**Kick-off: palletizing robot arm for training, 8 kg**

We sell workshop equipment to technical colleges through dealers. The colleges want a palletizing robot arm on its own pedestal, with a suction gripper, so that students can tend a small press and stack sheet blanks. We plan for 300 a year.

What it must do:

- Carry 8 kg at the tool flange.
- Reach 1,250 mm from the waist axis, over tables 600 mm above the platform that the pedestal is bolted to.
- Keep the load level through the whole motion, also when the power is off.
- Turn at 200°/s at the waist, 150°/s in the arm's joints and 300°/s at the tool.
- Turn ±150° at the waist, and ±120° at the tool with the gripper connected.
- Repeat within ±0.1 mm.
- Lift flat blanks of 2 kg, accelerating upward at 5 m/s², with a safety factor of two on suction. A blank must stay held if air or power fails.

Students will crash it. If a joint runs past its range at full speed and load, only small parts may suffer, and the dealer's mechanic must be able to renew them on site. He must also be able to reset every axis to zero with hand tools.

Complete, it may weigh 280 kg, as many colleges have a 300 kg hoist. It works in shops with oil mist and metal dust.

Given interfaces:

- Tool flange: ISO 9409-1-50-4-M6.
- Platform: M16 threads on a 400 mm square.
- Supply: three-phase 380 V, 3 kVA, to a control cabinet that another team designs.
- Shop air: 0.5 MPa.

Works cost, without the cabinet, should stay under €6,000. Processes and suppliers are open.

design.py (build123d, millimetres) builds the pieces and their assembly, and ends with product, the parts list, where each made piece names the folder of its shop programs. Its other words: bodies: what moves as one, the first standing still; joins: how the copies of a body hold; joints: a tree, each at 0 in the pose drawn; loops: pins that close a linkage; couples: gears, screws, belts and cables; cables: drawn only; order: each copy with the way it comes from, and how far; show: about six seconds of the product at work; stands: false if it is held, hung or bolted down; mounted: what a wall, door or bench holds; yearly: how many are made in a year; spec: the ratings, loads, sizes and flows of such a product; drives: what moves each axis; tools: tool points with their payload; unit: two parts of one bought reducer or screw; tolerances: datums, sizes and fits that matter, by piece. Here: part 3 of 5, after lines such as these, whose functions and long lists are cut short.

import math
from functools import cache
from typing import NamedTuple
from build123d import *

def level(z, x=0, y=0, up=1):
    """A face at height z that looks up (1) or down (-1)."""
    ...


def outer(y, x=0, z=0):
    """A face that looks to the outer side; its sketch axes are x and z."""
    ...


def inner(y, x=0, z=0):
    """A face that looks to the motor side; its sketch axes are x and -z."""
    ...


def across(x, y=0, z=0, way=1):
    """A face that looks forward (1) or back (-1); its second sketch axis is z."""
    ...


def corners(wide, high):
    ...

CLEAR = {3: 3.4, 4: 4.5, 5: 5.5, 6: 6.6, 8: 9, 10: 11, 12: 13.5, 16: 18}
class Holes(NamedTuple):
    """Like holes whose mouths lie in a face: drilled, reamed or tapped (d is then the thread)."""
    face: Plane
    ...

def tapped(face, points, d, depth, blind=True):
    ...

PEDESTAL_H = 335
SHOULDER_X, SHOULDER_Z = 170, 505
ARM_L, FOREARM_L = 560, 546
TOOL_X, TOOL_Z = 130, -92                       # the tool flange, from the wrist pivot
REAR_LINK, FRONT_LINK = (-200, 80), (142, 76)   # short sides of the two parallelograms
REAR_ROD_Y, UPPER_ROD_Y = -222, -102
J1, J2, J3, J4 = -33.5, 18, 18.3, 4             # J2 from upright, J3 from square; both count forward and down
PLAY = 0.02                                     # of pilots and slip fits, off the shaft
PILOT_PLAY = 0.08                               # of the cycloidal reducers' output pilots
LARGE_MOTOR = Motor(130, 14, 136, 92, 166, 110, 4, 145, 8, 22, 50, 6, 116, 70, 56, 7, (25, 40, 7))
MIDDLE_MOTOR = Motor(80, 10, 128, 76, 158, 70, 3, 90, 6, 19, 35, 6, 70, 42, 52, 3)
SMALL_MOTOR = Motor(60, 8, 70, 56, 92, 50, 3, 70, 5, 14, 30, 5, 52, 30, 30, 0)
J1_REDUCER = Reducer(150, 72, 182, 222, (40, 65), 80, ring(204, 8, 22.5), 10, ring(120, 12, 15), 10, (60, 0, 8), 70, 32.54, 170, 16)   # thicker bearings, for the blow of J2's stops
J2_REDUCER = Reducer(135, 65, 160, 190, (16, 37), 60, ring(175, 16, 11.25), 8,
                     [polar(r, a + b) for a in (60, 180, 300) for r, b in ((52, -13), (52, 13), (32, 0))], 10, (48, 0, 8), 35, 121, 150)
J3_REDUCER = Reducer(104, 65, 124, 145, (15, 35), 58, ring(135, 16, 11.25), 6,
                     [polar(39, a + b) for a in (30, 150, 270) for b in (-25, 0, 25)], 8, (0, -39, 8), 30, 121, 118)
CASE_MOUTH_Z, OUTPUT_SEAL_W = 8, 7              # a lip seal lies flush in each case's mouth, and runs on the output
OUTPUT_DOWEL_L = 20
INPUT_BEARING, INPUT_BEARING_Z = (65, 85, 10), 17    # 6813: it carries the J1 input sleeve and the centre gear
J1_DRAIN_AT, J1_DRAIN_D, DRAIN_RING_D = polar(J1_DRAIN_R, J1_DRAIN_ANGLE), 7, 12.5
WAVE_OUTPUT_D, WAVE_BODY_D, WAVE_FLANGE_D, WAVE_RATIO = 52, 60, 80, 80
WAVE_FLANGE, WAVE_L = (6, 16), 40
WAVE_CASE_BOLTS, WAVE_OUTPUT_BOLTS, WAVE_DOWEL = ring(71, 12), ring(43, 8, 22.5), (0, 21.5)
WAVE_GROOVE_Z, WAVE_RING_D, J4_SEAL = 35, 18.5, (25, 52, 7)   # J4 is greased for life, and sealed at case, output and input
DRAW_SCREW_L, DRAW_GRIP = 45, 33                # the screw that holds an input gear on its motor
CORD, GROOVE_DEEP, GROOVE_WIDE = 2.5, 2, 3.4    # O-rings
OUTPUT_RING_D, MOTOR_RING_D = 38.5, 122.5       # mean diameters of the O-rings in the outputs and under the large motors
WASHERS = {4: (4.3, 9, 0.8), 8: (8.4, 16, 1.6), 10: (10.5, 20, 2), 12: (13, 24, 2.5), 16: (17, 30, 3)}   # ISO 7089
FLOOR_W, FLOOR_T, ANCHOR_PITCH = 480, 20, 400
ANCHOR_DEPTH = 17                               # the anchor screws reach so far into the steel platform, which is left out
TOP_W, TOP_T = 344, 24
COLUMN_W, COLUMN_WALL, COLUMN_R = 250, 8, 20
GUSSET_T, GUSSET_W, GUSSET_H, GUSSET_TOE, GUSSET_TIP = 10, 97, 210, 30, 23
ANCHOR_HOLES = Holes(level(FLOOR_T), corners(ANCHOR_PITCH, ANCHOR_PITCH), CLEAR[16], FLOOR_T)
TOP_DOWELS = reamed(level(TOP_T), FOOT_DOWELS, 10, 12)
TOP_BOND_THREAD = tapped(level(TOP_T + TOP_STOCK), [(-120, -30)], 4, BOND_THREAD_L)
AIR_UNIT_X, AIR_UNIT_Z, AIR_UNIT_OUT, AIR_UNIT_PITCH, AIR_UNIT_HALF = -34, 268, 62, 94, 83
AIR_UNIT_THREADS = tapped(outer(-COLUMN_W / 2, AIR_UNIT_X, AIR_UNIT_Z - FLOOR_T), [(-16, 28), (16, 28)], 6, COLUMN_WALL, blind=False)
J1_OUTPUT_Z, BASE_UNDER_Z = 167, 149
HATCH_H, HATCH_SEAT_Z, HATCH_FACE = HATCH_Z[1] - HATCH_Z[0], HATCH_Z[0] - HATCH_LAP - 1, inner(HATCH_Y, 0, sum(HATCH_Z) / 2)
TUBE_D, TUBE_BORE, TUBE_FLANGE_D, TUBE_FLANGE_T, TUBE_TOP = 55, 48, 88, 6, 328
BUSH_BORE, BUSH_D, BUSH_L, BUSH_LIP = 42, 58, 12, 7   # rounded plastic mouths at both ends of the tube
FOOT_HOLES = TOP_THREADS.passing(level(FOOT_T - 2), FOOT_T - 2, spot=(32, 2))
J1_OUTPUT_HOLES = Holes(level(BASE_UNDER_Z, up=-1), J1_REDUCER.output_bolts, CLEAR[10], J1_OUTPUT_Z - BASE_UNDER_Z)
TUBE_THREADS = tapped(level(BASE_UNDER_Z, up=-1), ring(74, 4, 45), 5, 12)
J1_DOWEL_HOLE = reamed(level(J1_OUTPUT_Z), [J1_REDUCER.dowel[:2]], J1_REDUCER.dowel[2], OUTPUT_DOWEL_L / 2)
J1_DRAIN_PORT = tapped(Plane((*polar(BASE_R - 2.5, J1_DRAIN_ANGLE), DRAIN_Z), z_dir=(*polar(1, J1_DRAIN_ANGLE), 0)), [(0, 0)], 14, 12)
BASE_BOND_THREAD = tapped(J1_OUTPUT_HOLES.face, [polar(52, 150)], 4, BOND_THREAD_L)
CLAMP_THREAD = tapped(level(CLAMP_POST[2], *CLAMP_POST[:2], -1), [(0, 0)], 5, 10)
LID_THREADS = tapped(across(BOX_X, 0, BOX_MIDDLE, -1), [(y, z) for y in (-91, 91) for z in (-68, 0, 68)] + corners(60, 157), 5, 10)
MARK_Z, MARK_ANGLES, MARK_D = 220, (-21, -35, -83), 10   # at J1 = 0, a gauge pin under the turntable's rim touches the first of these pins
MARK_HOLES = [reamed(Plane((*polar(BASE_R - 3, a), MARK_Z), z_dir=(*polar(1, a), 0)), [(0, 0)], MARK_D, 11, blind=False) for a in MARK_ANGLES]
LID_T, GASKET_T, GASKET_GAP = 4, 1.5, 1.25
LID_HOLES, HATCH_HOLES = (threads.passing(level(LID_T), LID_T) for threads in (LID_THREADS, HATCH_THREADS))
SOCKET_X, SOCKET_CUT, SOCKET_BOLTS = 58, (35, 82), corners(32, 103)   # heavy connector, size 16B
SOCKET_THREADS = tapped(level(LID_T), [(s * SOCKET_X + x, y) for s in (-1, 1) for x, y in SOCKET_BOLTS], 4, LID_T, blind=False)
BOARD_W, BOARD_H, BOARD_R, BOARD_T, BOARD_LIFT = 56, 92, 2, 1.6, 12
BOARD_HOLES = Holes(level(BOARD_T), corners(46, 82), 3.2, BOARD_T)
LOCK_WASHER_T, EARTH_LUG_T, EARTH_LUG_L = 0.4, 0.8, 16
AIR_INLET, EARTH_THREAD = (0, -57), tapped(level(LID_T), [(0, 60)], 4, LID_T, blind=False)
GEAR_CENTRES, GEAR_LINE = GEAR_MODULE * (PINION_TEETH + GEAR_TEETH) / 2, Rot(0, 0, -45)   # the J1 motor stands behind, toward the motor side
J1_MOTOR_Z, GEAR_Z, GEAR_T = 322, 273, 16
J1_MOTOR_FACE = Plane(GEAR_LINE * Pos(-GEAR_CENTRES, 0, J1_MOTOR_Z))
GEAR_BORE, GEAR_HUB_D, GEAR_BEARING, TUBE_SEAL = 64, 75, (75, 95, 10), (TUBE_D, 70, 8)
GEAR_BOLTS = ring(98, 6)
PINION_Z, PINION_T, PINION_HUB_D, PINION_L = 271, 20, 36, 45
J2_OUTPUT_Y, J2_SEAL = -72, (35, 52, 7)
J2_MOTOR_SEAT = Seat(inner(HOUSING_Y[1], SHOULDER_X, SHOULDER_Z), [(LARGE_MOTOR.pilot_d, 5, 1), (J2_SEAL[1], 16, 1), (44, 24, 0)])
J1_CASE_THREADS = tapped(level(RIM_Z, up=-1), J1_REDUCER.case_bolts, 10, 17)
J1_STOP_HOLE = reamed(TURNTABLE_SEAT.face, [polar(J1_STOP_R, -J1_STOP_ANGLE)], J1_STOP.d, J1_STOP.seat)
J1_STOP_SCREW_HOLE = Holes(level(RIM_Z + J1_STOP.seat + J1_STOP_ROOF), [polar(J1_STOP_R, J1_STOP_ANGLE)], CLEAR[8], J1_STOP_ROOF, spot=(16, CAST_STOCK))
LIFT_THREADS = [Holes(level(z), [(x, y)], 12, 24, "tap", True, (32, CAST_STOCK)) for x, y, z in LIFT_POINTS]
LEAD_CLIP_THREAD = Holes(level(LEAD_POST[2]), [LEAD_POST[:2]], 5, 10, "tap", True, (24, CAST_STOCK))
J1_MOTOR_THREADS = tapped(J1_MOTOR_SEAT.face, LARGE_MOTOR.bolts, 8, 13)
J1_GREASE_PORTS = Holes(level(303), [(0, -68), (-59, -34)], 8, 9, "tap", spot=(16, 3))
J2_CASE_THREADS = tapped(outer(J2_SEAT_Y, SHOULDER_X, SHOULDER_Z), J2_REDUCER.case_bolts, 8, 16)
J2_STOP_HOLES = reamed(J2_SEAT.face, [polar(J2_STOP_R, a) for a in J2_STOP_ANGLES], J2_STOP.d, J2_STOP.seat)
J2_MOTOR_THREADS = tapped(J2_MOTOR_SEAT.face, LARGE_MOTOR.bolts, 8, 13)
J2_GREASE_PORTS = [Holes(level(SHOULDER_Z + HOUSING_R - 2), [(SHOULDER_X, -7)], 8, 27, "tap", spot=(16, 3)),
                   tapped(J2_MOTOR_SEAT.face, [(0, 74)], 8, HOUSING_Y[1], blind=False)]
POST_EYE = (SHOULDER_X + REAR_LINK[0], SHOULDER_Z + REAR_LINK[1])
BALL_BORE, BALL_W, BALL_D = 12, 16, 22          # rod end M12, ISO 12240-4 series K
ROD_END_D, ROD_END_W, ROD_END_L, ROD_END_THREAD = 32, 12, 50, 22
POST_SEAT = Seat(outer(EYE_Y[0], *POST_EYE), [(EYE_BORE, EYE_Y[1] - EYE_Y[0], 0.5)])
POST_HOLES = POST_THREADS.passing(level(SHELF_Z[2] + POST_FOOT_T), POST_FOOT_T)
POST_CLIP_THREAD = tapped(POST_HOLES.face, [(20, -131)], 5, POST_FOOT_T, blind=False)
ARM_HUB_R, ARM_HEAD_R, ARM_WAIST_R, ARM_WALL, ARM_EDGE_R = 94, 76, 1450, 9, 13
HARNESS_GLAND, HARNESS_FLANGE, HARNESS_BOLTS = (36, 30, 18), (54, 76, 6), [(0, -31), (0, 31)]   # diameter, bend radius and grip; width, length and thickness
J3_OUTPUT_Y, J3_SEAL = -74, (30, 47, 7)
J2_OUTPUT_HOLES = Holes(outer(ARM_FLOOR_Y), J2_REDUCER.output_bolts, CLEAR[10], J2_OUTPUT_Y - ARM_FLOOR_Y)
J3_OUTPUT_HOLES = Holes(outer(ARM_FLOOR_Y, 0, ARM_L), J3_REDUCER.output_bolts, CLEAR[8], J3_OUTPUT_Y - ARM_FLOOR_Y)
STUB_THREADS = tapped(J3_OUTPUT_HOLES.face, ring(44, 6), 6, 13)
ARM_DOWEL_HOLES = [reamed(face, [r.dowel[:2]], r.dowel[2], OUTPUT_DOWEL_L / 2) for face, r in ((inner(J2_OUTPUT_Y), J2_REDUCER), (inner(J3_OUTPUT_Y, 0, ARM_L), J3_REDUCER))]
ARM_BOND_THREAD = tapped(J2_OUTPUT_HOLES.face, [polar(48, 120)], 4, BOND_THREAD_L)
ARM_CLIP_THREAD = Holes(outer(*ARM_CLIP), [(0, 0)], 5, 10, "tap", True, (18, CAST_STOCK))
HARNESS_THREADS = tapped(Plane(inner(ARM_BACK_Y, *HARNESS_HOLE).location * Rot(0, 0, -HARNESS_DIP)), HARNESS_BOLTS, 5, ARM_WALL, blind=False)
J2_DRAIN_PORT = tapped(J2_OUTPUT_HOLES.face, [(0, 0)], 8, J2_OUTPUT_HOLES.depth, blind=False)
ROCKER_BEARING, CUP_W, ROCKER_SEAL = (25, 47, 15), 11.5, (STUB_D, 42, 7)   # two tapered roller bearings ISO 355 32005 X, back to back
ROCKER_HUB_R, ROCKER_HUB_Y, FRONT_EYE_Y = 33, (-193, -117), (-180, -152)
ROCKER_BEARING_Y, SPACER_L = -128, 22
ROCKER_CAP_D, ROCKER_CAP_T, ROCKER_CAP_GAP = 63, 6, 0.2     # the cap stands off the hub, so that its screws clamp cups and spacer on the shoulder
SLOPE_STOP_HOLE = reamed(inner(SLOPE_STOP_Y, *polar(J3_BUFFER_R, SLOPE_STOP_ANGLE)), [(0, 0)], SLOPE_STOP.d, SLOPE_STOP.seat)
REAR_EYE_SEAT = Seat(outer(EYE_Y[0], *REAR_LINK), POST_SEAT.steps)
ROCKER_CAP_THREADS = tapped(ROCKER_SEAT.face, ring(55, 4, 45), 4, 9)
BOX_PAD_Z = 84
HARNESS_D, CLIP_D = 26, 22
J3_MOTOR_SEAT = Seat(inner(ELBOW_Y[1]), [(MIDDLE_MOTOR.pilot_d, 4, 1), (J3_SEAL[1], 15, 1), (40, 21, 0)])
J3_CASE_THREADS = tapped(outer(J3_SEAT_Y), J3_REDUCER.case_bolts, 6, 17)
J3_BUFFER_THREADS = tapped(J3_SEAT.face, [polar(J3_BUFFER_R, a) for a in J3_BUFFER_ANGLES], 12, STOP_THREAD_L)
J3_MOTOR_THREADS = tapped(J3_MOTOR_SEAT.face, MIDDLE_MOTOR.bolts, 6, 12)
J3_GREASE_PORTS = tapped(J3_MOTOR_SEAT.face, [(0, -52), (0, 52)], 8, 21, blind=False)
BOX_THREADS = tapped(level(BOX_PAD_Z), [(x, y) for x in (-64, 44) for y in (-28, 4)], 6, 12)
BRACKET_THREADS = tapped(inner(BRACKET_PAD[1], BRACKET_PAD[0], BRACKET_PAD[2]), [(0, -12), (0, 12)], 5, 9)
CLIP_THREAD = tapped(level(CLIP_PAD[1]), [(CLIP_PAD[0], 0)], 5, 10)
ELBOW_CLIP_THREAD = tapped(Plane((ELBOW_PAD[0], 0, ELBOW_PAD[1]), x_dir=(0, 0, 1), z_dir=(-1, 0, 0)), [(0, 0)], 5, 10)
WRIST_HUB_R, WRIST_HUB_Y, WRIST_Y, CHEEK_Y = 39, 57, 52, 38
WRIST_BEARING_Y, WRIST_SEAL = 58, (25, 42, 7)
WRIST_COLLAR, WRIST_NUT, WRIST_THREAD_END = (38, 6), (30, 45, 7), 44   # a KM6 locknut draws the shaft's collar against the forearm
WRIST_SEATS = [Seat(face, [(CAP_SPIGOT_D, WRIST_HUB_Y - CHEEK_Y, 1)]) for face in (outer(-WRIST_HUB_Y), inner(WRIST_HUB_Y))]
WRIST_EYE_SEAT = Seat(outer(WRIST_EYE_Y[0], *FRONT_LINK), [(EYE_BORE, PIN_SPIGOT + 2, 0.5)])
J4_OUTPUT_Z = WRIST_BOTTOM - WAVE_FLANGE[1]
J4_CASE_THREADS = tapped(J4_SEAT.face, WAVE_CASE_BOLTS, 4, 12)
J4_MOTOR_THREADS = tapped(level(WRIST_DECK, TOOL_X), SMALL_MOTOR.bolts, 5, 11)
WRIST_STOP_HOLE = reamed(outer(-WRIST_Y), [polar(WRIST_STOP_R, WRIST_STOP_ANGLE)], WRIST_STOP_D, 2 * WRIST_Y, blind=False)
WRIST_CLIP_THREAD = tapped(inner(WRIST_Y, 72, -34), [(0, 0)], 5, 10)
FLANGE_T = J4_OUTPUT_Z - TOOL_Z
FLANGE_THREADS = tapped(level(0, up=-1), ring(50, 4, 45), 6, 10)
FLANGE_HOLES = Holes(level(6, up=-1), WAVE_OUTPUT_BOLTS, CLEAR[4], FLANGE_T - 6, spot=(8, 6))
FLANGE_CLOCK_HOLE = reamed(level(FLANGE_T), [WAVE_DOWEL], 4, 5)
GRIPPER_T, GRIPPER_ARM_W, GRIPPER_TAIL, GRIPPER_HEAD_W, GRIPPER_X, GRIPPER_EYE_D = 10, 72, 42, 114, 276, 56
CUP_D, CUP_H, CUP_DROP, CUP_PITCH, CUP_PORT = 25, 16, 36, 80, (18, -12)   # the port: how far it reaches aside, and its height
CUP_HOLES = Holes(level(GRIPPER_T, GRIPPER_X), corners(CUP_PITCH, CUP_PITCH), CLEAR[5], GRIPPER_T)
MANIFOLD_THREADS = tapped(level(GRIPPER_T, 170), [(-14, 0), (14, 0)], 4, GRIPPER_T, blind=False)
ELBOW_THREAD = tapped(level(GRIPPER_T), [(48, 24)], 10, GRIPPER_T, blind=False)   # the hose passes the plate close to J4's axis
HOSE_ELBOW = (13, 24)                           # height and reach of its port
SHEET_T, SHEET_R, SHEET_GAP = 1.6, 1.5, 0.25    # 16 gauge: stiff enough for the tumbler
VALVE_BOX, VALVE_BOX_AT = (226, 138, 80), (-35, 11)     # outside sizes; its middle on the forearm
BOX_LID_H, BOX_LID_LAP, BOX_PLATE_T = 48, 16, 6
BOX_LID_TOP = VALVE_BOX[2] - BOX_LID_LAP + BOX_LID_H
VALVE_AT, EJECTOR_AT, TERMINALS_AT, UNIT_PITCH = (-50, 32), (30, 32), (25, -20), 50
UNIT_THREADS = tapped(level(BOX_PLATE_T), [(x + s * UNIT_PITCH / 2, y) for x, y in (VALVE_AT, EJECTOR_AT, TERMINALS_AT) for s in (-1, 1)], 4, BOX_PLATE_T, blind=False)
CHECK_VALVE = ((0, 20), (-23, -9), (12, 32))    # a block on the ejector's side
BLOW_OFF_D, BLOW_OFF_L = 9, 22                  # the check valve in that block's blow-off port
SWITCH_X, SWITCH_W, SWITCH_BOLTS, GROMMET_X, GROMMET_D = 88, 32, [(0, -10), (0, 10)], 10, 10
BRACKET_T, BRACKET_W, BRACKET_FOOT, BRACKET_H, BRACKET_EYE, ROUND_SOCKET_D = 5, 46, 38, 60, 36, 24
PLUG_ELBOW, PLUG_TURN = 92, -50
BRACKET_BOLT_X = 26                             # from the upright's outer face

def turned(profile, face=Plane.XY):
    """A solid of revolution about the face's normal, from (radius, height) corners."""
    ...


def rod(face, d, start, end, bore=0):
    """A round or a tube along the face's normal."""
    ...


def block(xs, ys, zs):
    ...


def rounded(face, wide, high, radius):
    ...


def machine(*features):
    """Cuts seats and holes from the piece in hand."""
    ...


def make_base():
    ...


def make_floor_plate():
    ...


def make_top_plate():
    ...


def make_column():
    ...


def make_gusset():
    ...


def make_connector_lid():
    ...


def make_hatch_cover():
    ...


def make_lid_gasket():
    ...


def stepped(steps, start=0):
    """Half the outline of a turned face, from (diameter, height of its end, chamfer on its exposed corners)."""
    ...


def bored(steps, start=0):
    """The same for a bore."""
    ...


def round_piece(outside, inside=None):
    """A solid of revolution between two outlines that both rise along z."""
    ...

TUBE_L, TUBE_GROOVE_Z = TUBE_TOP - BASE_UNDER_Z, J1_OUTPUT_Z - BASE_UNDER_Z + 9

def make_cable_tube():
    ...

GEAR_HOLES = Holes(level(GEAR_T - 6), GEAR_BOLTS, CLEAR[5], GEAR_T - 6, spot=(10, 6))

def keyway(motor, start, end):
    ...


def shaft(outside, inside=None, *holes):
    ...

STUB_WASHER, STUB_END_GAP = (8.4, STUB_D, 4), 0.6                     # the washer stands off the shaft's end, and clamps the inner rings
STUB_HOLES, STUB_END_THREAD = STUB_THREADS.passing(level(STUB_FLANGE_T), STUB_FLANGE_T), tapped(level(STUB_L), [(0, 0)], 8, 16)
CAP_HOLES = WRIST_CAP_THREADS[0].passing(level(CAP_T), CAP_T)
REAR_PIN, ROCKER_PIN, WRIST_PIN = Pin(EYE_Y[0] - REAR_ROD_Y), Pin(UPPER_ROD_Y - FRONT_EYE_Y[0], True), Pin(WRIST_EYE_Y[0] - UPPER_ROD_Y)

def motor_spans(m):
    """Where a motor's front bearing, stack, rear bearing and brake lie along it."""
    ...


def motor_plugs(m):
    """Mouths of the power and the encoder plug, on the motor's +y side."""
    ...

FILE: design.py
@cache
def make_motor_housing(m):
    front, stack, rear, brake = motor_spans(m)
    half, notch = m.frame / 2, m.bolt_circle / 2 / math.sqrt(2) - m.screw - 1
    with BuildPart() as housing:
        extrude(rounded(Plane.XY, m.frame, m.frame, m.screw), m.flange)
        with BuildSketch(level(m.flange)):
            Rectangle(m.frame, m.frame)
            with Locations(corners(2 * notch + half, 2 * notch + half)):
                RectangleRounded(half, half, m.screw + 1, mode=Mode.SUBTRACT)
        extrude(amount=m.body - m.flange)
        if m.ribs:
            with BuildSketch(level(m.flange + 8)):
                with PolarLocations(half, 4):
                    with GridLocations(0, 2 * notch / (m.ribs + 1), 1, m.ribs):
                        Rectangle(6, 4)
            extrude(amount=m.body - m.flange - 30, mode=Mode.SUBTRACT)
        add(round_piece(stepped([(m.pilot_d - PLAY, 0, 0.5), (m.pilot_d, 1, 0)], -m.pilot)))
        add(round_piece(stepped([(m.cap_d, m.length, 5)], m.body - 6)))
        for (_, y, z), d in zip(motor_plugs(m), (m.frame / 6 + 6, 16)):
            add(rod(inner(0, 0, z), d, m.cap_d / 2 - 6, y))
        journal, race = m.shaft_d + 3.4, m.shaft_d + 20
        room = [(journal, front[0], 0), (race, front[1], 0), (journal + 6, m.flange, 0), (m.stator_d, stack[1] + 8, 0), (journal + 6, rear[0], 0),
                (race, rear[1], 0), (journal + 6, rear[1] + 1, 0), (m.cap_d - 12, m.length - 6, 0)]
        add(round_piece(stepped(room, -m.pilot)), mode=Mode.SUBTRACT)
        if m.seal:
            add(rod(level(-m.pilot), m.seal[1], 0, m.seal[2]), mode=Mode.SUBTRACT)
        machine(Holes(level(m.flange), m.bolts, CLEAR[m.screw], m.flange))
    return housing.part


@cache
def make_motor_stator(m):
    (start, end), bore = motor_spans(m)[1], m.rotor_d + 1
    return shaft(stepped([(m.stator_d - 6, start, 2), (m.stator_d, end, 0), (m.stator_d - 6, end + 7, 2)], start - 7), stepped([(bore + 4, start, 0), (bore, end, 0), (bore + 4, end + 7, 0)], start - 7))


def key_span(m):
    return 4 - m.shaft, -10


def shaft_thread(m):
    return tapped(level(-m.shaft, up=-1), [(0, 0)], 6 if m.ribs else 4, 14)


@cache
def make_motor_rotor(m):
    stack = motor_spans(m)[1]
    journal = m.shaft_d + 3
    with BuildPart() as rotor:
        add(round_piece(stepped([(m.shaft_d, -6, 0.5), (journal, stack[0], 0), (m.rotor_d, stack[1], 0), (journal, m.body - 2, 0), (9, m.length - 12, 0)], -m.shaft)))
        add(block((m.shaft_d / 2 - m.key + 2.5, m.shaft_d), (-m.key / 2, m.key / 2), key_span(m)), mode=Mode.SUBTRACT)
        machine(shaft_thread(m))
    return rotor.part


@cache
def make_key(m):
    return block((m.shaft_d / 2 - m.key + 2.5, m.shaft_d / 2 + 2.5), (-m.key / 2, m.key / 2), key_span(m))


@cache
def make_motor_bearing(m):
    return rod(Plane.XY, m.shaft_d + 20, 0, 8, m.shaft_d + 3.04)


@cache
def make_motor_brake(m):
    return rod(Plane.XY, m.cap_d - 12, *motor_spans(m)[3], m.shaft_d + 4)


@cache
def make_motor_encoder(m):
    return rod(Plane.XY, m.cap_d - 12, m.body + 2, m.length - 9, 9.2)


def race_spans(r):
    """The two angular-contact main bearings of a reducer, behind its output seal."""
    front = CASE_MOUTH_Z + OUTPUT_SEAL_W
    return (front, front + 12), (r.length - 20, r.length - 8)


def output_threads(r):
    return tapped(level(0, up=-1), r.output_bolts, r.output_screw, 20)


def make_reducer_case(r):
    (a, b), (c, d), groove = *race_spans(r), r.flange[1] + 8
    with BuildPart() as case:
        add(round_piece(stepped([(r.body_d, r.flange[0], 1), (r.flange_d, r.flange[1], 0.5), (r.body_d - PLAY, r.pilot_end, 1)], CASE_MOUTH_Z),
                        bored([(r.seal_d, a, 0.5), (r.output_d + r.race, b, 0), (r.output_d + 0.6, c, 0), (r.output_d + r.race, d, 0), (r.output_d + 0.6, r.pilot_end, 0)], CASE_MOUTH_Z)))
        add(rod(level(groove), r.body_d + 2, -GROOVE_WIDE / 2, GROOVE_WIDE / 2, r.body_d - 2 * GROOVE_DEEP), mode=Mode.SUBTRACT)
        machine(Holes(level(r.flange[1]), r.case_bolts, CLEAR[r.case_screw], r.flange[1] - r.flange[0]))
    return case.part


def make_main_bearing(r):
    return rod(Plane.XY, r.output_d + r.race, 0, 12, r.output_d - 13.9)


def dowel_slot(x, y, d, depth):
    """In an output face. It runs radially, so that the pilot alone centres and the dowel alone clocks."""
    with BuildPart() as slot:
        with BuildSketch():
            with Locations((x, y)):
                SlotCenterToCenter(0.6, d + 0.01, rotation=math.degrees(math.atan2(y, x)))
        extrude(amount=depth)
    return slot.part


def make_reducer_output(r):
    (a, b), (c, d), hollow = *race_spans(r), r is J1_REDUCER
    bearing_room = [(TUBE_D + 0.1, INPUT_BEARING_Z - 1, 1), (INPUT_BEARING[1] - 7, INPUT_BEARING_Z, 0), (INPUT_BEARING[1], INPUT_BEARING_Z + INPUT_BEARING[2] + 1, 0)]
    bore = [*(bearing_room if hollow else [(24.4, 33, 0)]), (r.hub_d + 0.4, r.length, 0)]
    with BuildPart() as output:
        add(round_piece(stepped([(r.output_d - PILOT_PLAY, a - 0.05, 0.5), (r.output_d - 14, b + 0.05, 0), (r.output_d, c - 0.05, 0), (r.output_d - 14, d + 0.05, 0), (r.output_d - 2, r.length, 0)]), bored(bore)))
        centre, ring_d = (J1_DRAIN_AT, DRAIN_RING_D) if hollow else ((0, 0), OUTPUT_RING_D)
        add(rod(level(0, *centre), ring_d + GROOVE_WIDE, -1, GROOVE_DEEP, ring_d - GROOVE_WIDE), mode=Mode.SUBTRACT)
        if hollow:
            machine(Holes(level(r.length), [J1_DRAIN_AT], J1_DRAIN_D, r.length))
        add(dowel_slot(*r.dowel, OUTPUT_DOWEL_L / 2 + 1), mode=Mode.SUBTRACT)
        machine(output_threads(r))
    return output.part


def make_input_gear(r, m):
    """Supplied with its reducer, bored and keyed for the motor; z = 0 on the motor's flange."""
    with BuildPart() as piece:
        add(round_piece(stepped([(24, -m.shaft - 6, 1), (r.hub_d, -7, 1)], -m.shaft - DRAW_GRIP), bored([(CLEAR[6], -m.shaft, 0), (m.shaft_d + PLAY, -7, 0.5)], -m.shaft - DRAW_GRIP)))
        add(keyway(m, -m.shaft, 0), mode=Mode.SUBTRACT)
    return piece.part


SLEEVE_TOP = GEAR_Z - J1_OUTPUT_Z
SLEEVE_THREADS = tapped(level(SLEEVE_TOP), GEAR_BOLTS, 5, 11, blind=False)


def make_input_sleeve():
    outside = stepped([(INPUT_BEARING[0], INPUT_BEARING_Z + INPUT_BEARING[2], 0.5), (J1_REDUCER.hub_d, SLEEVE_TOP - 11, 0), (110, SLEEVE_TOP, 0.5),
                       (GEAR_BORE - PLAY, SLEEVE_TOP + 6, 0.5)], INPUT_BEARING_Z)
    return shaft(outside, stepped([(TUBE_D + 4, SLEEVE_TOP + 6, 0)], INPUT_BEARING_Z), SLEEVE_THREADS)


def make_input_bearing():
    return rod(level(INPUT_BEARING_Z), INPUT_BEARING[1], 0, INPUT_BEARING[2] - 0.05, INPUT_BEARING[0] + 0.04)


WAVE_THREADS = tapped(level(0, up=-1), WAVE_OUTPUT_BOLTS, 4, 7)


def make_wave_case():
    """Circular spline, with the outer ring of the crossed-roller bearing."""
    outside = stepped([(WAVE_BODY_D + 2, WAVE_FLANGE[0], 0.5), (WAVE_FLANGE_D, WAVE_FLANGE[1], 1), (WAVE_BODY_D - PLAY, WAVE_GROOVE_Z - GROOVE_WIDE / 2, 0),
                       (WAVE_BODY_D - 2 * GROOVE_DEEP, WAVE_GROOVE_Z + GROOVE_WIDE / 2, 0), (WAVE_BODY_D - PLAY, WAVE_L, 0.3)], 4)
    inside = stepped([(WAVE_OUTPUT_D + 0.2, 8, 0), (WAVE_OUTPUT_D + 5.2, 13.2, 0), (WAVE_OUTPUT_D + 0.2, 30, 0), (44.2, WAVE_L, 0)], 4)
    return shaft(outside, inside, Holes(level(WAVE_FLANGE[1]), WAVE_CASE_BOLTS, CLEAR[4], WAVE_FLANGE[1] - WAVE_FLANGE[0]))


def make_flexspline():
    """The flexible cup, on the inner ring of the crossed-roller bearing."""
    outside = stepped([(WAVE_OUTPUT_D, 8.05, 0.5), (WAVE_OUTPUT_D + 5, 13.15, 0), (WAVE_OUTPUT_D, 15, 0), (44, WAVE_L - 1, 0)])
    with BuildPart() as cup:
        add(round_piece(outside, stepped([(12, 16, 0), (42.4, WAVE_L - 1, 0)])))
        add(rod(Plane.XY, WAVE_RING_D + GROOVE_WIDE, -1, GROOVE_DEEP, WAVE_RING_D - GROOVE_WIDE), mode=Mode.SUBTRACT)
        add(dowel_slot(*WAVE_DOWEL, FLANGE_CLOCK_HOLE.d, FLANGE_CLOCK_HOLE.depth + 1), mode=Mode.SUBTRACT)
        machine(WAVE_THREADS)
    return cup.part


def make_wave_generator():
    m = SMALL_MOTOR
    with BuildPart() as piece:
        add(round_piece(stepped([(24, -26, 1), (42.2, -18, 0.5), (J4_SEAL[0], -8, 1)], -m.shaft - 4), bored([(CLEAR[4], -m.shaft, 0), (m.shaft_d + PLAY, -8, 0.5)], -m.shaft - 4)))
        add(keyway(m, -m.shaft, 0), mode=Mode.SUBTRACT)
    return piece.part


# ---------------------------------------------------------------- other bought parts

HEAD = {3: (5.5, 2.5), 4: (7, 3), 5: (8.5, 4), 6: (10, 5), 8: (13, 6), 10: (16, 8), 12: (18, 10), 16: (24, 14)}   # ISO 4762: head and key


def hexagon(face, flats, height):
    with BuildPart() as prism:
        with BuildSketch(face):
            RegularPolygon(flats / 2, 6, major_radius=False)
        extrude(amount=height)
    return prism.part


@cache
def make_screw(d, length):
    head, key = HEAD[d]
    with BuildPart() as screw:
        add(turned([(0, -length), (d / 2 - 0.12 * min(d, 5), -length), (d / 2, 0.12 * min(d, 5) - length), (d / 2, 0), (head / 2, 0), (head / 2, 0.9 * d), (head / 2 - 0.1 * d, d), (0, d)]))
        add(hexagon(level(0.45 * d), key, d), mode=Mode.SUBTRACT)
    return screw.part


@cache
def make_button_screw(d, length):
    with BuildPart() as screw:
        add(turned([(0, -length), (0.38 * d, -length), (d / 2, 0.12 * d - length), (d / 2, 0), (0.95 * d, 0), (0.95 * d, 0.08 * d), (0.86 * d, 0.22 * d), (0.38 * d, 0.55 * d), (0, 0.55 * d)]))
        add(hexagon(level(0.15 * d), 0.6 * d, d), mode=Mode.SUBTRACT)
    return screw.part


@cache
def make_nut(d, flats, height):
    with BuildPart() as nut:
        add(hexagon(Plane.XY, flats, height))
        add(round_piece(stepped([(1.16 * flats, height, min(0.08 * flats, height / 4))]), stepped([(d, height, 0)])), mode=Mode.INTERSECT)
    return nut.part


@cache
def make_washer(bore, d, thick):
    return rod(Plane.XY, d, 0, thick, bore)


@cache
def make_dowel(d, length):
    return round_piece(stepped([(d, length, d / 10)]))


@cache
def make_o_ring(bore):
    return Solid.make_torus((bore + CORD) / 2, CORD / 2)


@cache
def make_lip_seal(size):
    bore, d, wide = size
    return turned([(d / 2, 0), (d / 2, wide), (d / 2 - 2, wide), (d / 2 - 2, 2), (bore / 2 + 3, 2), (bore / 2 + 2, wide - 1), (bore / 2 - 0.15, wide - 2), (bore / 2 + 1, 0)])


def race_split(size):
    return size[0] + round((size[1] - size[0]) / 3.1)


@cache
def make_inner_ring(size):
    return rod(Plane.XY, race_split(size), 0, size[2], size[0])


@cache
def make_outer_ring(size):
    return shaft(stepped([(size[1], size[2], 0.3)]), stepped([(race_split(size) + 0.1, size[2], 0)]))


def ball_track(play=0):
    bore, d, wide = GEAR_BEARING
    return Solid.make_torus((bore + d) / 4, 0.15 * (d - bore) + play, level(wide / 2))


def make_gear_inner_ring():
    with BuildPart() as inner_ring:
        add(make_inner_ring(GEAR_BEARING))
        add(ball_track())
    return inner_ring.part


def make_gear_outer_ring():
    with BuildPart() as outer_ring:
        add(make_outer_ring(GEAR_BEARING))
        add(ball_track(0.05), mode=Mode.SUBTRACT)
    return outer_ring.part


CONE = [(21.2, ROCKER_BEARING[2] - CUP_W), (18.7, ROCKER_BEARING[2])]     # the rollers' outline; z = 0 on the cone's back


def make_bearing_cone():
    return round_piece([(CONE[1][0], 0), *CONE], stepped([(ROCKER_BEARING[0], ROCKER_BEARING[2], 0)]))


def make_bearing_cup():
    return round_piece(stepped([(*ROCKER_BEARING[1:], 0.3)], CONE[0][1]), [(r + 0.03, z) for r, z in CONE])


@cache
def make_sleeve(pin_d, d, length):
    """Polyurethane, stretched over its pin."""
    return shaft(stepped([(d, length, 0.5)]), stepped([(pin_d - 0.4, length, 0)]))


def stop_sleeve(pin):
    """In its place on a stop pin."""
    return Pos(0, 0, pin.length - pin.sleeve) * make_sleeve(pin.end_d, pin.sleeve_d, pin.sleeve)


def make_locknut():
    thread, d, wide = WRIST_NUT
    with BuildPart() as nut:
        add(round_piece(stepped([(d, wide, 1)]), stepped([(thread, wide, 0)])))
        with BuildSketch():
            with PolarLocations(d / 2, 4):
                Rectangle(4, 5)
        extrude(amount=wide, mode=Mode.SUBTRACT)
    return nut.part


def make_eye_bolt():
    """DIN 580 M12; z = 0 under its collar, and the ring lies across y."""
    with BuildPart() as bolt:
        with Locations(outer(0, 0, 26)):
            Torus(21, 6)
        split(bisect_by=level(2))
        add(turned([(0, -20.5), (5.4, -20.5), (6, -19.9), (6, 0), (15, 0), (15, 4), (9, 10), (0, 10)]))
    return bolt.part


def make_tube_bush():
    """z = 0 on the tube's end."""
    with BuildPart() as bush:
        add(round_piece(stepped([(TUBE_BORE, 0, 0.8), (BUSH_D, BUSH_LIP, 0)], -BUSH_L), stepped([(BUSH_BORE, BUSH_LIP, 0)], -BUSH_L)))
        fillet(bush.edges().filter_by(GeomType.CIRCLE).group_by(Axis.Z)[-1].sort_by(SortBy.RADIUS)[0], BUSH_LIP - 1)
    return bush.part


@cache
def make_grease_plug():
    with BuildPart() as plug:
        add(round_piece(stepped([(8, 0, 0.6), (13, 2, 0)], -7)))
        add(hexagon(level(2), 10, 6))
    return plug.part


def make_drain_plug():
    with BuildPart() as plug:
        add(round_piece(stepped([(J1_DRAIN_PORT.d, 0, 0.8)], -10)))
        add(hexagon(level(-5), 7, 5), mode=Mode.SUBTRACT)
    return plug.part


@cache
def make_rod_end():
    """z = 0 at the ball, whose bore lies along y; the shank points to +z."""
    with BuildPart() as end:
        add(round_piece(stepped([(ROD_END_D, ROD_END_W / 2, 2)], -ROD_END_W / 2)).rotate(Axis.X, 90))
        add(turned([(0, 10), (5.5, 10), (8.75, 22), (8.75, ROD_END_L - 7), (0, ROD_END_L - 7)]))
        add(hexagon(level(ROD_END_L - 7), 19, 7))
        Sphere(BALL_D / 2 + 0.03, mode=Mode.SUBTRACT)
        add(rod(level(ROD_END_L), 12, -ROD_END_THREAD, 0), mode=Mode.SUBTRACT)
    return end.part


@cache
def make_rod_end_ball():
    with BuildPart() as ball:
        Sphere(BALL_D / 2)
        add(rod(Plane.XY, 2 * BALL_D, -BALL_W / 2, BALL_W / 2, BALL_BORE), mode=Mode.INTERSECT)
    return ball.part


SOCKET_W, SOCKET_L, SOCKET_H, SOCKET_DEEP, HOOD_H = 43, 93, 28, 16, 70


@cache
def make_heavy_socket():
    with BuildPart() as socket:
        extrude(rounded(Plane.XY, SOCKET_W, SOCKET_L + 20, 4), 5)
        extrude(rounded(Plane.XY, SOCKET_W, SOCKET_L, 5), SOCKET_H)
        extrude(rounded(Plane.XY, SOCKET_CUT[0] - 1, SOCKET_CUT[1] - 2, 3), -SOCKET_DEEP)
        machine(Holes(level(5), SOCKET_BOLTS, CLEAR[4], 5))
    return socket.part


@cache
def make_heavy_plug():
    with BuildPart() as plug:
        loft([rounded(level(z), SOCKET_W - less, SOCKET_L - 3 * less, 5) for z, less in ((0, 0), (HOOD_H, 4))])
        fillet(plug.edges().group_by(Axis.Z)[-1], 4)
        add(hexagon(level(HOOD_H), 33, 8))
        add(round_piece(stepped([(34, HOOD_H + 28, 3)], HOOD_H + 8)))
    return plug.part


@cache
def make_gland(d):
    """Cable gland, M12 or M20; the thread points to -z."""
    flats, bore = {12: (15, 6.5), 20: (26, 13)}[d]
    with BuildPart() as gland:
        add(round_piece(stepped([(d, 5.5, 0), (1.11 * flats, 22, 2.5)], -8 if d == 12 else -12)))
        add(hexagon(Plane.XY, flats, 3.5))
        add(rod(Plane.XY, bore, -12, 22), mode=Mode.SUBTRACT)
    return gland.part


@cache
def make_clinch_nut():
    return shaft(stepped([(5.4, 0, 0), (7.9, 2, 0)], -0.9), stepped([(4, 2, 0)], -0.9))


def make_round_socket():
    """z = 0 on the bracket's outer face; the plug with its elbow stands on +z."""
    return round_piece(stepped([(20, -16, 3), (ROUND_SOCKET_D, 0, 0), (32, 4, 0.5), (ROUND_SOCKET_D, 10, 0)], -36))


def make_round_plug():
    with BuildPart() as plug:
        add(round_piece(stepped([(31, 34, 1.5), (26, 70, 0), (24, PLUG_ELBOW, 0)], 10)))
        with Locations((0, 0, PLUG_ELBOW)):
            Sphere(13)
        add(round_piece(stepped([(22, 20, 0), (26, 32, 2)])).moved(inner(0, 0, PLUG_ELBOW).location))
    return plug.part


def clip_loop(bore):
    """The middle of a P-clip's loop: beside the screw, toward +y, round a cable along x."""
    return 0, bore / 2 + 9, bore / 2 + 2


@cache
def make_cable_clip(bore):
    loop = across(*clip_loop(bore))
    with BuildPart() as clip:
        add(block((-7, 7), (-7, loop.origin.Y), (0, 2)))
        add(rod(loop, bore + 4, -7, 7))
        add(rod(loop, bore, -7, 7), mode=Mode.SUBTRACT)
        add(rod(Plane.XY, CLEAR[5], 0, 2), mode=Mode.SUBTRACT)
    return clip.part


def make_air_unit():
    """Filter regulator and lubricator on their bracket; y = 0 on the column, z = 0 at the ports."""
    y = -AIR_UNIT_OUT
    with BuildPart() as unit:
        add(block((-26, 26), (-3, 0), (-4, 36)))
        add(block((-10, 10), (y, 0), (-4, 10)))
        add(block((-AIR_UNIT_PITCH / 2, AIR_UNIT_PITCH / 2), (y - 14, y + 14), (-14, 14)))
        for x, knob, high in ((-AIR_UNIT_PITCH / 2, 30, 40), (AIR_UNIT_PITCH / 2, 22, 36)):
            extrude(rounded(level(-16, x, y), 42, 42, 6), 34)
            add(round_piece(stepped([(knob, high, 3)], 10)).moved(Pos(x, y)))
        add(rod(across(0, y), 14, -AIR_UNIT_HALF, AIR_UNIT_HALF))
        machine(Holes(outer(-3), AIR_UNIT_THREADS.points, CLEAR[6], 3))
    return unit.part


@cache
def make_air_bowl():
    return turned([(0, -74), (3, -74), (4, -62), (13, -58), (17, -48), (17, -16), (0, -16)])


def make_air_gauge():
    return round_piece(stepped([(12, 5, 0), (40, 20, 1.5)]))


def screwed_unit(length, width, height):
    """A block on a foot with two screw holes."""
    with BuildPart() as unit:
        extrude(rounded(Plane.XY, UNIT_PITCH + 10, width, 2), 5)
        extrude(rounded(Plane.XY, length, width, 2), height)
        machine(Holes(level(5), [(-UNIT_PITCH / 2, 0), (UNIT_PITCH / 2, 0)], CLEAR[4], 5))
    return unit.part


def make_solenoid_valve():
    with BuildPart() as valve:
        add(screwed_unit(40, 22, 36))
        for x in (-10, 10):
            extrude(rounded(level(36, x), 18, 22, 3), 28)
    return valve.part


def make_ejector():
    with BuildPart() as ejector:
        add(screwed_unit(40, 18, 34))
        add(rod(level(34), 14, 0, 24))
    return ejector.part


def make_non_return_valve():
    return block(*CHECK_VALVE)


def make_blow_off_valve():
    """Its stem is in the block's blow-off port at z = 0, and the hose goes into its other end."""
    return round_piece(stepped([(6, 3, 0), (BLOW_OFF_D, BLOW_OFF_L, 1)]))


def make_terminal_block():
    with BuildPart() as terminals:
        add(screwed_unit(40, 24, 18))
        machine(Holes(level(18), [(x, y) for x in range(-15, 16, 6) for y in (-6, 6)], 4, 4, blind=True))
    return terminals.part


SWITCH_THREADS = tapped(level(0, up=-1), SWITCH_BOLTS, 3, 6)


def make_vacuum_switch():
    with BuildPart() as switch:
        add(block((-14, 10), (-14, 14), (0, 10)))
        extrude(rounded(across(-16, 0, 8 + SWITCH_W / 2), SWITCH_W, SWITCH_W, 2), 34)
        extrude(rounded(across(18, 0, 8 + SWITCH_W / 2), SWITCH_W - 5, SWITCH_W - 9, 1), -1, mode=Mode.SUBTRACT)
        add(rod(across(-16, 0, 8 + SWITCH_W / 2), 10, -14, 0))
        machine(SWITCH_THREADS)
    return switch.part


def make_switch_display():
    with BuildPart() as display:
        extrude(rounded(across(17, 0, 8 + SWITCH_W / 2), SWITCH_W - 5, SWITCH_W - 9, 1), 1)
    return display.part

def make_ring_lug():
    """Its barrel points to +x."""
    with BuildPart() as lug:
        add(make_washer(4.3, 8, EARTH_LUG_T))
        add(block((3, 9), (-2, 2), (0, EARTH_LUG_T)))
        add(rod(across(8, 0, 2.5), 5, 0, EARTH_LUG_L - 8, 3))
    return lug.part


def make_grommet(hole, wall, bore):
    """z = 0 on the wall's inner face, where the narrow lip lies."""
    return shaft(stepped([(hole + 1.4, 0, 0.5), (hole, wall, 0), (hole + 4, wall + 2, 0.5)], -2), stepped([(bore, wall + 2, 0)], -2))


def make_harness_gland():
    """An elbow toward -x, whose two halves close on the sleeve; z = 0 on the wall, and its spigot keeps the sleeve off the cast edge."""
    (d, bend, grip), (wide, length, thick) = HARNESS_GLAND, HARNESS_FLANGE
    mouth = across(-bend, 0, thick + bend, -1)
    with BuildPart() as gland:
        extrude(rounded(Plane.XY, wide, length, 12), thick)
        add(rod(Plane.XY, d, -ARM_WALL - 2, 0))
        add(rod(Plane.XY, HARNESS_D, -ARM_WALL - 2, thick), mode=Mode.SUBTRACT)
        fillet(gland.edges().group_by(Axis.Z)[0].sort_by(SortBy.RADIUS)[0], 4)
        with BuildSketch(level(thick)):
            Circle(d / 2)
            Circle(HARNESS_D / 2, mode=Mode.SUBTRACT)
        revolve(axis=Axis((-bend, 0, thick), (0, -1, 0)), revolution_arc=90)
        add(rod(mouth, d + 4, 0, grip, HARNESS_D))
        machine(HARNESS_THREADS.passing(level(thick), thick))
    return gland.part


HOLDER_THREAD = Holes(level(0), [(0, 0)], 5, 7, "tap")


@cache
def make_cup_holder():
    """z = 0 under the gripper plate; the hose goes into a push-in port on the +y side, which opens into the cup."""
    (reach, z), foot = CUP_PORT, CUP_H - CUP_DROP
    with BuildPart() as holder:
        add(hexagon(level(foot), 12, -foot))
        add(rod(inner(0, 0, z), 9, 0, reach))
        add([rod(inner(0, 0, z), 4, 0, reach), rod(Plane.XY, 3, foot, z + 1)], mode=Mode.SUBTRACT)
        machine(HOLDER_THREAD)
    return holder.part


@cache
def make_suction_cup():
    r = CUP_D / 2
    return turned([(r, 0), (r - 5, 5), (r - 1.5, 9), (6, 13), (6, CUP_H), (1.5, CUP_H), (1.5, 13), (4, 12), (r - 4, 9), (r - 7, 5), (r - 2, 0)])


def make_hose_elbow():
    """Its thread points to -z, its push-in port to +x."""
    z, reach = HOSE_ELBOW
    with BuildPart() as elbow:
        add(round_piece(stepped([(ELBOW_THREAD.d, 0, 0.5), (13, z + 7, 1.5)], 0.2 - GRIPPER_T / 2)))
        add(hexagon(Plane.XY, 14, 4))
        add(rod(across(0, 0, z), 12, 0, reach))
        add([rod(across(0, 0, z), 8, 0, reach), rod(Plane.XY, 6, -GRIPPER_T, z + 2)], mode=Mode.SUBTRACT)
    return elbow.part


def make_manifold():
    with BuildPart() as manifold:
        extrude(rounded(Plane.XY, 44, 26, 3), 16)
        machine(MANIFOLD_THREADS.passing(level(16), 16))
    return manifold.part


# ---------------------------------------------------------------- where the links stand

FLOOR = Pos(0, 0, ANCHOR_DEPTH)
BASE = FLOOR * Pos(0, 0, PEDESTAL_H)
TURNTABLE = BASE * Rot(0, 0, J1)
ARM = TURNTABLE * Pos(SHOULDER_X, 0, SHOULDER_Z) * Rot(0, J2, 0)
ROCKER = ARM * Pos(0, 0, ARM_L) * Rot(0, -J2, 0)
FOREARM = ARM * Pos(0, 0, ARM_L) * Rot(0, J3, 0)
WRIST = FOREARM * Pos(FOREARM_L, 0, 0) * Rot(0, -J2 - J3, 0)
TOOL = WRIST * Pos(TOOL_X, 0, TOOL_Z) * Rot(0, 0, J4)
REAR_ROD = TURNTABLE * Pos(POST_EYE[0], REAR_ROD_Y, POST_EYE[1]) * Rot(0, J2, 0)
UPPER_ROD = ROCKER * Pos(FRONT_LINK[0], UPPER_ROD_Y, FRONT_LINK[1]) * Rot(0, 90 + J2 + J3, 0)

COLUMN, TOP_PLATE = FLOOR * Pos(0, 0, FLOOR_T), BASE * Pos(0, 0, -TOP_T)
AIR_UNIT = FLOOR * Pos(AIR_UNIT_X, -COLUMN_W / 2, AIR_UNIT_Z)
LID = BASE * LID_THREADS.face.offset(GASKET_GAP).location
BOARD, EARTH = LID * level(LID_T - BOARD_LIFT, up=-1).location, LID * level(0, *EARTH_THREAD.points[0], -1).location
J1_OUTPUT, J1_CASE, J1_MOTOR = BASE * Pos(0, 0, J1_OUTPUT_Z), TURNTABLE * Pos(0, 0, J1_OUTPUT_Z), TURNTABLE * J1_MOTOR_FACE.location
GEAR, PINION = TURNTABLE * GEAR_LINE * Pos(0, 0, GEAR_Z), J1_MOTOR * Pos(0, 0, PINION_Z - J1_MOTOR_Z)
J2_OUTPUT, J2_CASE = ARM * inner(J2_OUTPUT_Y).location, TURNTABLE * inner(J2_OUTPUT_Y, SHOULDER_X, SHOULDER_Z).location
J3_OUTPUT, J3_CASE = ARM * inner(J3_OUTPUT_Y, 0, ARM_L).location, FOREARM * inner(J3_OUTPUT_Y).location
J2_MOTOR, J3_MOTOR = TURNTABLE * J2_MOTOR_SEAT.face.location, FOREARM * J3_MOTOR_SEAT.face.location * Rot(0, 0, 90)
J4_OUTPUT, J4_CASE, J4_MOTOR = TOOL * Pos(0, 0, FLANGE_T), WRIST * Pos(TOOL_X, 0, J4_OUTPUT_Z), WRIST * J4_MOTOR_THREADS.face.location
STUB, HARNESS_EXIT = ARM * STUB_THREADS.face.location, ARM * HARNESS_THREADS.face.location
POST_PIN_AT, REAR_PIN_AT = TURNTABLE * POST_SEAT.face.location, ROCKER * REAR_EYE_SEAT.face.location
ROCKER_PIN_AT, WRIST_PIN_AT = ROCKER * inner(FRONT_EYE_Y[0], *FRONT_LINK).location, WRIST * WRIST_EYE_SEAT.face.location
PINS = [(POST_PIN_AT, REAR_PIN), (REAR_PIN_AT, REAR_PIN), (ROCKER_PIN_AT, ROCKER_PIN), (WRIST_PIN_AT, WRIST_PIN)]
ROD_ENDS = [place for start, centres in ((REAR_ROD, ARM_L), (UPPER_ROD, FOREARM_L)) for place in (start, start * Pos(0, 0, centres) * Rot(0, 180, 0))]
CAPS, WRIST_SHAFT = [WRIST * seat.face.location for seat in WRIST_SEATS], FOREARM * inner(0, FOREARM_L).location * Rot(0, 0, -90)
BOX = FOREARM * Pos(*VALVE_BOX_AT, BOX_PAD_Z + BOX_PLATE_T)
SWITCH = BOX * Pos(SWITCH_X, 0, BOX_LID_TOP)
BRACKET = FOREARM * BRACKET_THREADS.face.location
ROUND_SOCKET = BRACKET * across(BRACKET_BOLT_X, 0, BRACKET_EYE).location
ROUND_PLUG = ROUND_SOCKET * Rot(0, 0, PLUG_TURN)
GRIPPER = TOOL * Pos(0, 0, -GRIPPER_T)
MANIFOLD = GRIPPER * MANIFOLD_THREADS.face.location * Pos(0, 0, -GRIPPER_T) * Rot(180, 0, 0)
HARNESS_CLIPS = [TURNTABLE * POST_CLIP_THREAD.places()[0] * Rot(0, 0, 180), FOREARM * ELBOW_CLIP_THREAD.places()[0], ARM * ARM_CLIP_THREAD.places()[0] * Rot(0, 0, 90)]
CLIPS = [FOREARM * CLIP_THREAD.places()[0] * Rot(0, 0, 20), TURNTABLE * LEAD_CLIP_THREAD.places()[0] * Rot(0, 0, 220), WRIST * WRIST_CLIP_THREAD.places()[0] * Rot(0, 0, 235)]
CLAMP = BASE * CLAMP_THREAD.face.location
TUBE_ENDS = [BASE * level(BASE_UNDER_Z - TUBE_FLANGE_T, up=-1).location, BASE * Pos(0, 0, TUBE_TOP)]
HOSE_ELBOWS = [GRIPPER * ELBOW_THREAD.places()[0] * Rot(0, 0, 80), GRIPPER * level(0, *ELBOW_THREAD.points[0], -1).location]
# Earth points: on the connector lid, the base, the pedestal and the lower arm.
BONDS = [EARTH, BASE * BASE_BOND_THREAD.places()[0] * Rot(0, 0, 150), TOP_PLATE * TOP_BOND_THREAD.places()[0] * Rot(0, 0, 180), ARM * ARM_BOND_THREAD.places()[0] * Rot(0, 0, -100)]
MOTORS = [(J1_MOTOR, LARGE_MOTOR), (J2_MOTOR, LARGE_MOTOR), (J3_MOTOR, MIDDLE_MOTOR), (J4_MOTOR, SMALL_MOTOR)]


def on(frame, holes, lift=0):
    """A place over each of these holes."""
    return [frame * place for place in holes.places(lift)]


def under(frame, points, z):
    """Places for screws whose heads bear at z, from below."""
    return [frame * level(z, x, y, -1).location for x, y in points]


STOPS = on(FOREARM, J3_BUFFER_THREADS)
BUFFERS = [place * Pos(0, 0, WASHERS[12][2]) for place in STOPS]
J1_STOP_AT, J2_STOPS, WRIST_STOP_AT = on(TURNTABLE, J1_STOP_HOLE)[0], on(TURNTABLE, J2_STOP_HOLES), on(WRIST, WRIST_STOP_HOLE, -WRIST_Y)[0]
SLOPE_STOP_AT, HATCH, J1_DRAIN = on(ROCKER, SLOPE_STOP_HOLE)[0], BASE * HATCH_FACE.location, on(BASE, J1_DRAIN_PORT)[0]
OUTPUT_DOWELS = [on(frame, holes, -holes.depth)[0] for frame, holes in ((BASE, J1_DOWEL_HOLE), *((ARM, holes) for holes in ARM_DOWEL_HOLES))]
LIFTING_EYES = [on(TURNTABLE, holes)[0] * Rot(0, 0, turn) for holes, turn in zip(LIFT_THREADS, (0, 0, 90))]
LUG_STACK = Pos(0, 0, LOCK_WASHER_T + EARTH_LUG_T + WASHERS[4][2])

# Cap screws by their job: thread, length and places.
SCREWS = {
    "Anchor screw": (16, FLOOR_T + WASHERS[16][2] + ANCHOR_DEPTH, on(FLOOR, ANCHOR_HOLES, WASHERS[16][2])),
    "Air unit screw": (6, 12, on(COLUMN, AIR_UNIT_THREADS, 3)),
    "Foot screw": (16, 35, on(BASE, FOOT_HOLES)),
    "J1 output screw": (10, 35, on(BASE, J1_OUTPUT_HOLES)),
    "Tube screw": (5, 16, on(BASE, TUBE_THREADS, TUBE_FLANGE_T)),
    "Socket screw": (4, 10, on(LID, SOCKET_THREADS, 5)),
    "Board screw": (3, 8, on(BOARD, BOARD_HOLES)),
    "Earth screw": (4, 6, [EARTH * LUG_STACK]),
    "Bond screw": (4, 10, [place * LUG_STACK for place in BONDS[1:]]),
    "J1 case screw": (10, 40, on(TURNTABLE, J1_CASE_THREADS, J1_REDUCER.flange[1] - J1_REDUCER.flange[0])),
    "J1 stop screw, thread lock": (8, 25, on(TURNTABLE, J1_STOP_SCREW_HOLE)),
    "Stop screw": (12, 20, BUFFERS),
    "J1 motor screw": (8, 25, on(TURNTABLE, J1_MOTOR_THREADS, LARGE_MOTOR.flange)),
    "Gear screw, thread lock": (5, 20, on(GEAR, GEAR_HOLES)),
    "Pinion screw, thread lock": (6, 16, under(PINION, [(0, 0)], -3)),
    "J2 case screw": (8, 35, on(TURNTABLE, J2_CASE_THREADS, J2_REDUCER.flange[1] - J2_REDUCER.flange[0])),
    "J2 motor screw": (8, 25, on(TURNTABLE, J2_MOTOR_THREADS, LARGE_MOTOR.flange)),
    "J2 draw screw, thread lock": (6, DRAW_SCREW_L, on(J2_MOTOR, shaft_thread(LARGE_MOTOR), DRAW_GRIP)),
    "J2 output screw": (10, 45, on(ARM, J2_OUTPUT_HOLES, WASHERS[10][2])),
    "Harness gland screw": (5, 16, on(ARM, HARNESS_THREADS, HARNESS_FLANGE[2])),
    "Post screw": (8, 25, on(TURNTABLE, POST_HOLES)),
    "J3 case screw": (6, 35, on(FOREARM, J3_CASE_THREADS, J3_REDUCER.flange[1] - J3_REDUCER.flange[0])),
    "J3 motor screw": (6, 20, on(FOREARM, J3_MOTOR_THREADS, MIDDLE_MOTOR.flange)),
    "J3 draw screw, thread lock": (6, DRAW_SCREW_L, on(J3_MOTOR, shaft_thread(MIDDLE_MOTOR), DRAW_GRIP)),
    "J3 output screw": (8, 40, on(ARM, J3_OUTPUT_HOLES, WASHERS[8][2])),
    "Rocker shaft screw": (6, 20, on(STUB, STUB_HOLES)),
    "Rocker bearing screw, thread lock": (8, 16, on(STUB, STUB_END_THREAD, STUB_END_GAP + STUB_WASHER[2])),
    "Rocker cap screw": (4, 12, on(ROCKER, ROCKER_CAP_THREADS, ROCKER_CAP_GAP + ROCKER_CAP_T)),
    "Pin screw": (4, 16, [place for frame, pin in PINS for place in on(frame, pin.holes)]),
    "Rod end screw, thread lock": (6, 12, [place for frame, pin in PINS for place in on(frame, pin.thread, 1.9)]),
    "Wrist cap screw": (5, 30, [place for frame in CAPS for place in on(frame, CAP_HOLES)]),
    "J4 case screw": (4, 20, on(WRIST, J4_CASE_THREADS, WAVE_FLANGE[1] - WAVE_FLANGE[0])),
    "J4 motor screw": (5, 16, on(WRIST, J4_MOTOR_THREADS, SMALL_MOTOR.flange)),
    "J4 draw screw, thread lock": (4, 16, on(J4_MOTOR, shaft_thread(SMALL_MOTOR), 4)),
    "Flange screw": (4, 16, on(TOOL, FLANGE_HOLES)),
    "Gripper screw": (6, 16, on(TOOL, FLANGE_THREADS, GRIPPER_T)),
    "Cup screw": (5, 16, on(GRIPPER, CUP_HOLES)),
    "Manifold screw": (4, 25, [MANIFOLD * Pos(x, y, 16) for x, y in MANIFOLD_THREADS.points]),
    "Valve box screw": (6, 16, on(FOREARM, BOX_THREADS, BOX_PLATE_T + SHEET_T)),
    "Valve screw": (4, 12, on(BOX, UNIT_THREADS, SHEET_T + 5 - BOX_PLATE_T)),
    "Switch screw": (3, 6, on(SWITCH, SWITCH_THREADS, SHEET_T)),
    "Bracket screw, thread lock": (5, 12, on(FOREARM, BRACKET_THREADS, BRACKET_T)),
    "Clip screw": (5, 10, [place * Pos(0, 0, 2) for place in (*HARNESS_CLIPS, *CLIPS, CLAMP)]),
}

# O-rings: bore and place.
O_RINGS = {
    "Tube O-ring": (TUBE_D - 2 * GROOVE_DEEP, [BASE * Pos(0, 0, BASE_UNDER_Z + TUBE_GROOVE_Z)]),
    "Motor O-ring": (MOTOR_RING_D - CORD, [frame * Pos(0, 0, CORD / 2 - GROOVE_DEEP) for frame in (J1_MOTOR, J2_MOTOR)]),
    "Output O-ring": (OUTPUT_RING_D - CORD, [frame * Pos(0, 0, GROOVE_DEEP - CORD / 2) for frame in (J2_OUTPUT, J3_OUTPUT)]),
    **{f"{axis} case O-ring": (r.body_d - 2 * GROOVE_DEEP, [frame * Pos(0, 0, r.flange[1] + 8)])
       for axis, frame, r in (("J1", J1_CASE, J1_REDUCER), ("J2", J2_CASE, J2_REDUCER), ("J3", J3_CASE, J3_REDUCER))},
    "Drain O-ring": (DRAIN_RING_D - CORD, [J1_OUTPUT * Pos(*J1_DRAIN_AT, GROOVE_DEEP - CORD / 2)]),
    "J4 case O-ring": (WAVE_BODY_D - 2 * GROOVE_DEEP, [J4_CASE * Pos(0, 0, WAVE_GROOVE_Z)]),
    "J4 output O-ring": (WAVE_RING_D - CORD, [J4_OUTPUT * Pos(0, 0, GROOVE_DEEP - CORD / 2)]),
}
GREASE_PLUGS = [*on(TURNTABLE, J1_GREASE_PORTS), *(on(TURNTABLE, port)[0] for port in J2_GREASE_PORTS), *on(ARM, J2_DRAIN_PORT), *on(FOREARM, J3_GREASE_PORTS)]
ROCKER_BEARINGS = [ROCKER * outer(ROCKER_BEARING_Y).location, ROCKER * inner(ROCKER_BEARING_Y - 2 * ROCKER_BEARING[2] - SPACER_L).location]
PIVOT_BEARINGS = [cap * Pos(0, 0, WRIST_BEARING_Y - WRIST_HUB_Y) for cap in CAPS]


def screws(job):
    d, length, places = SCREWS[job]
    return [place * make_screw(d, length) for place in places]


def o_rings(job):
    return [place * make_o_ring(O_RINGS[job][0]) for place in O_RINGS[job][1]]


def spread(places, piece):
    return [place * piece for place in places]


def motor_bearings(frame, m):
    return [frame * Pos(0, 0, motor_spans(m)[k][0]) * make_motor_bearing(m) for k in (0, 2)]


def main_bearings(frame, r):
    return [frame * Pos(0, 0, start) * make_main_bearing(r) for start, _ in race_spans(r)]


def output_seal(r):
    """In its place in a reducer's case, with its lip toward the grease."""
    return Pos(0, 0, CASE_MOUTH_Z) * make_lip_seal(r.seal)


if __name__ == "__main__":
    assembly = Compound(children=[
        FLOOR * make_floor_plate(),  # Floor plate-1
        COLUMN * make_column(),  # Column-1
        *spread([FLOOR * Rot(0, 0, a) * outer(GUSSET_T / 2, COLUMN_W / 2, FLOOR_T).location for a in (0, 90, 180, 270)], make_gusset()),  # Gusset
        TOP_PLATE * make_top_plate(),  # Top plate-1
        *spread(on(FLOOR, ANCHOR_HOLES), make_washer(*WASHERS[16])),  # Anchor washer
        AIR_UNIT * make_air_unit(),  # Air service unit-1
        *spread([AIR_UNIT * Pos(s * AIR_UNIT_PITCH / 2, -AIR_UNIT_OUT) for s in (-1, 1)], make_air_bowl()),  # Air unit bowl
        AIR_UNIT * outer(-AIR_UNIT_OUT - 21, -AIR_UNIT_PITCH / 2, 0).location * make_air_gauge(),  # Air unit gauge-1

        BASE * make_base(),  # Base-1
        *spread(on(TOP_PLATE, TOP_DOWELS, -TOP_DOWELS.depth), make_dowel(10, 20)),  # Foot dowel
        *spread([on(BASE, holes, -10)[0] for holes in MARK_HOLES], make_dowel(MARK_D, 20)),  # Zero pin
        J1_DRAIN * make_drain_plug(),  # Drain plug-1
        HATCH * make_hatch_cover(),  # Hatch cover-1
        *spread(on(HATCH, HATCH_HOLES), make_button_screw(5, 10)),  # Hatch screw
        BASE * Pos(0, 0, BASE_UNDER_Z) * make_cable_tube(),  # Cable tube-1
        *spread(TUBE_ENDS, make_tube_bush()),  # Tube bush
        BASE * LID_THREADS.face.location * make_lid_gasket(),  # Lid gasket-1
        LID * make_connector_lid(),  # Connector lid-1
        *spread(on(LID, LID_HOLES), make_button_screw(5, 12)),  # Lid screw
        *spread([LID * Pos(s * SOCKET_X, 0, LID_T) for s in (-1, 1)], make_heavy_socket()),  # Heavy socket
        *spread([LID * Pos(s * SOCKET_X, 0, LID_T + SOCKET_H) for s in (-1, 1)], make_heavy_plug()),  # Heavy plug
        LID * Pos(*AIR_INLET, LID_T) * make_gland(12),  # Air inlet gland-1
        under(LID, [AIR_INLET], 0)[0] * make_nut(12, 18, 6),  # Air inlet nut-1
        *spread(BONDS, make_washer(4.3, 8, LOCK_WASHER_T)),  # Earth lock washer
        *spread([place * Pos(0, 0, LOCK_WASHER_T) for place in BONDS], make_ring_lug()),  # Earth lug
        *spread([place * Pos(0, 0, LOCK_WASHER_T + EARTH_LUG_T) for place in BONDS], make_washer(*WASHERS[4])),  # Earth washer
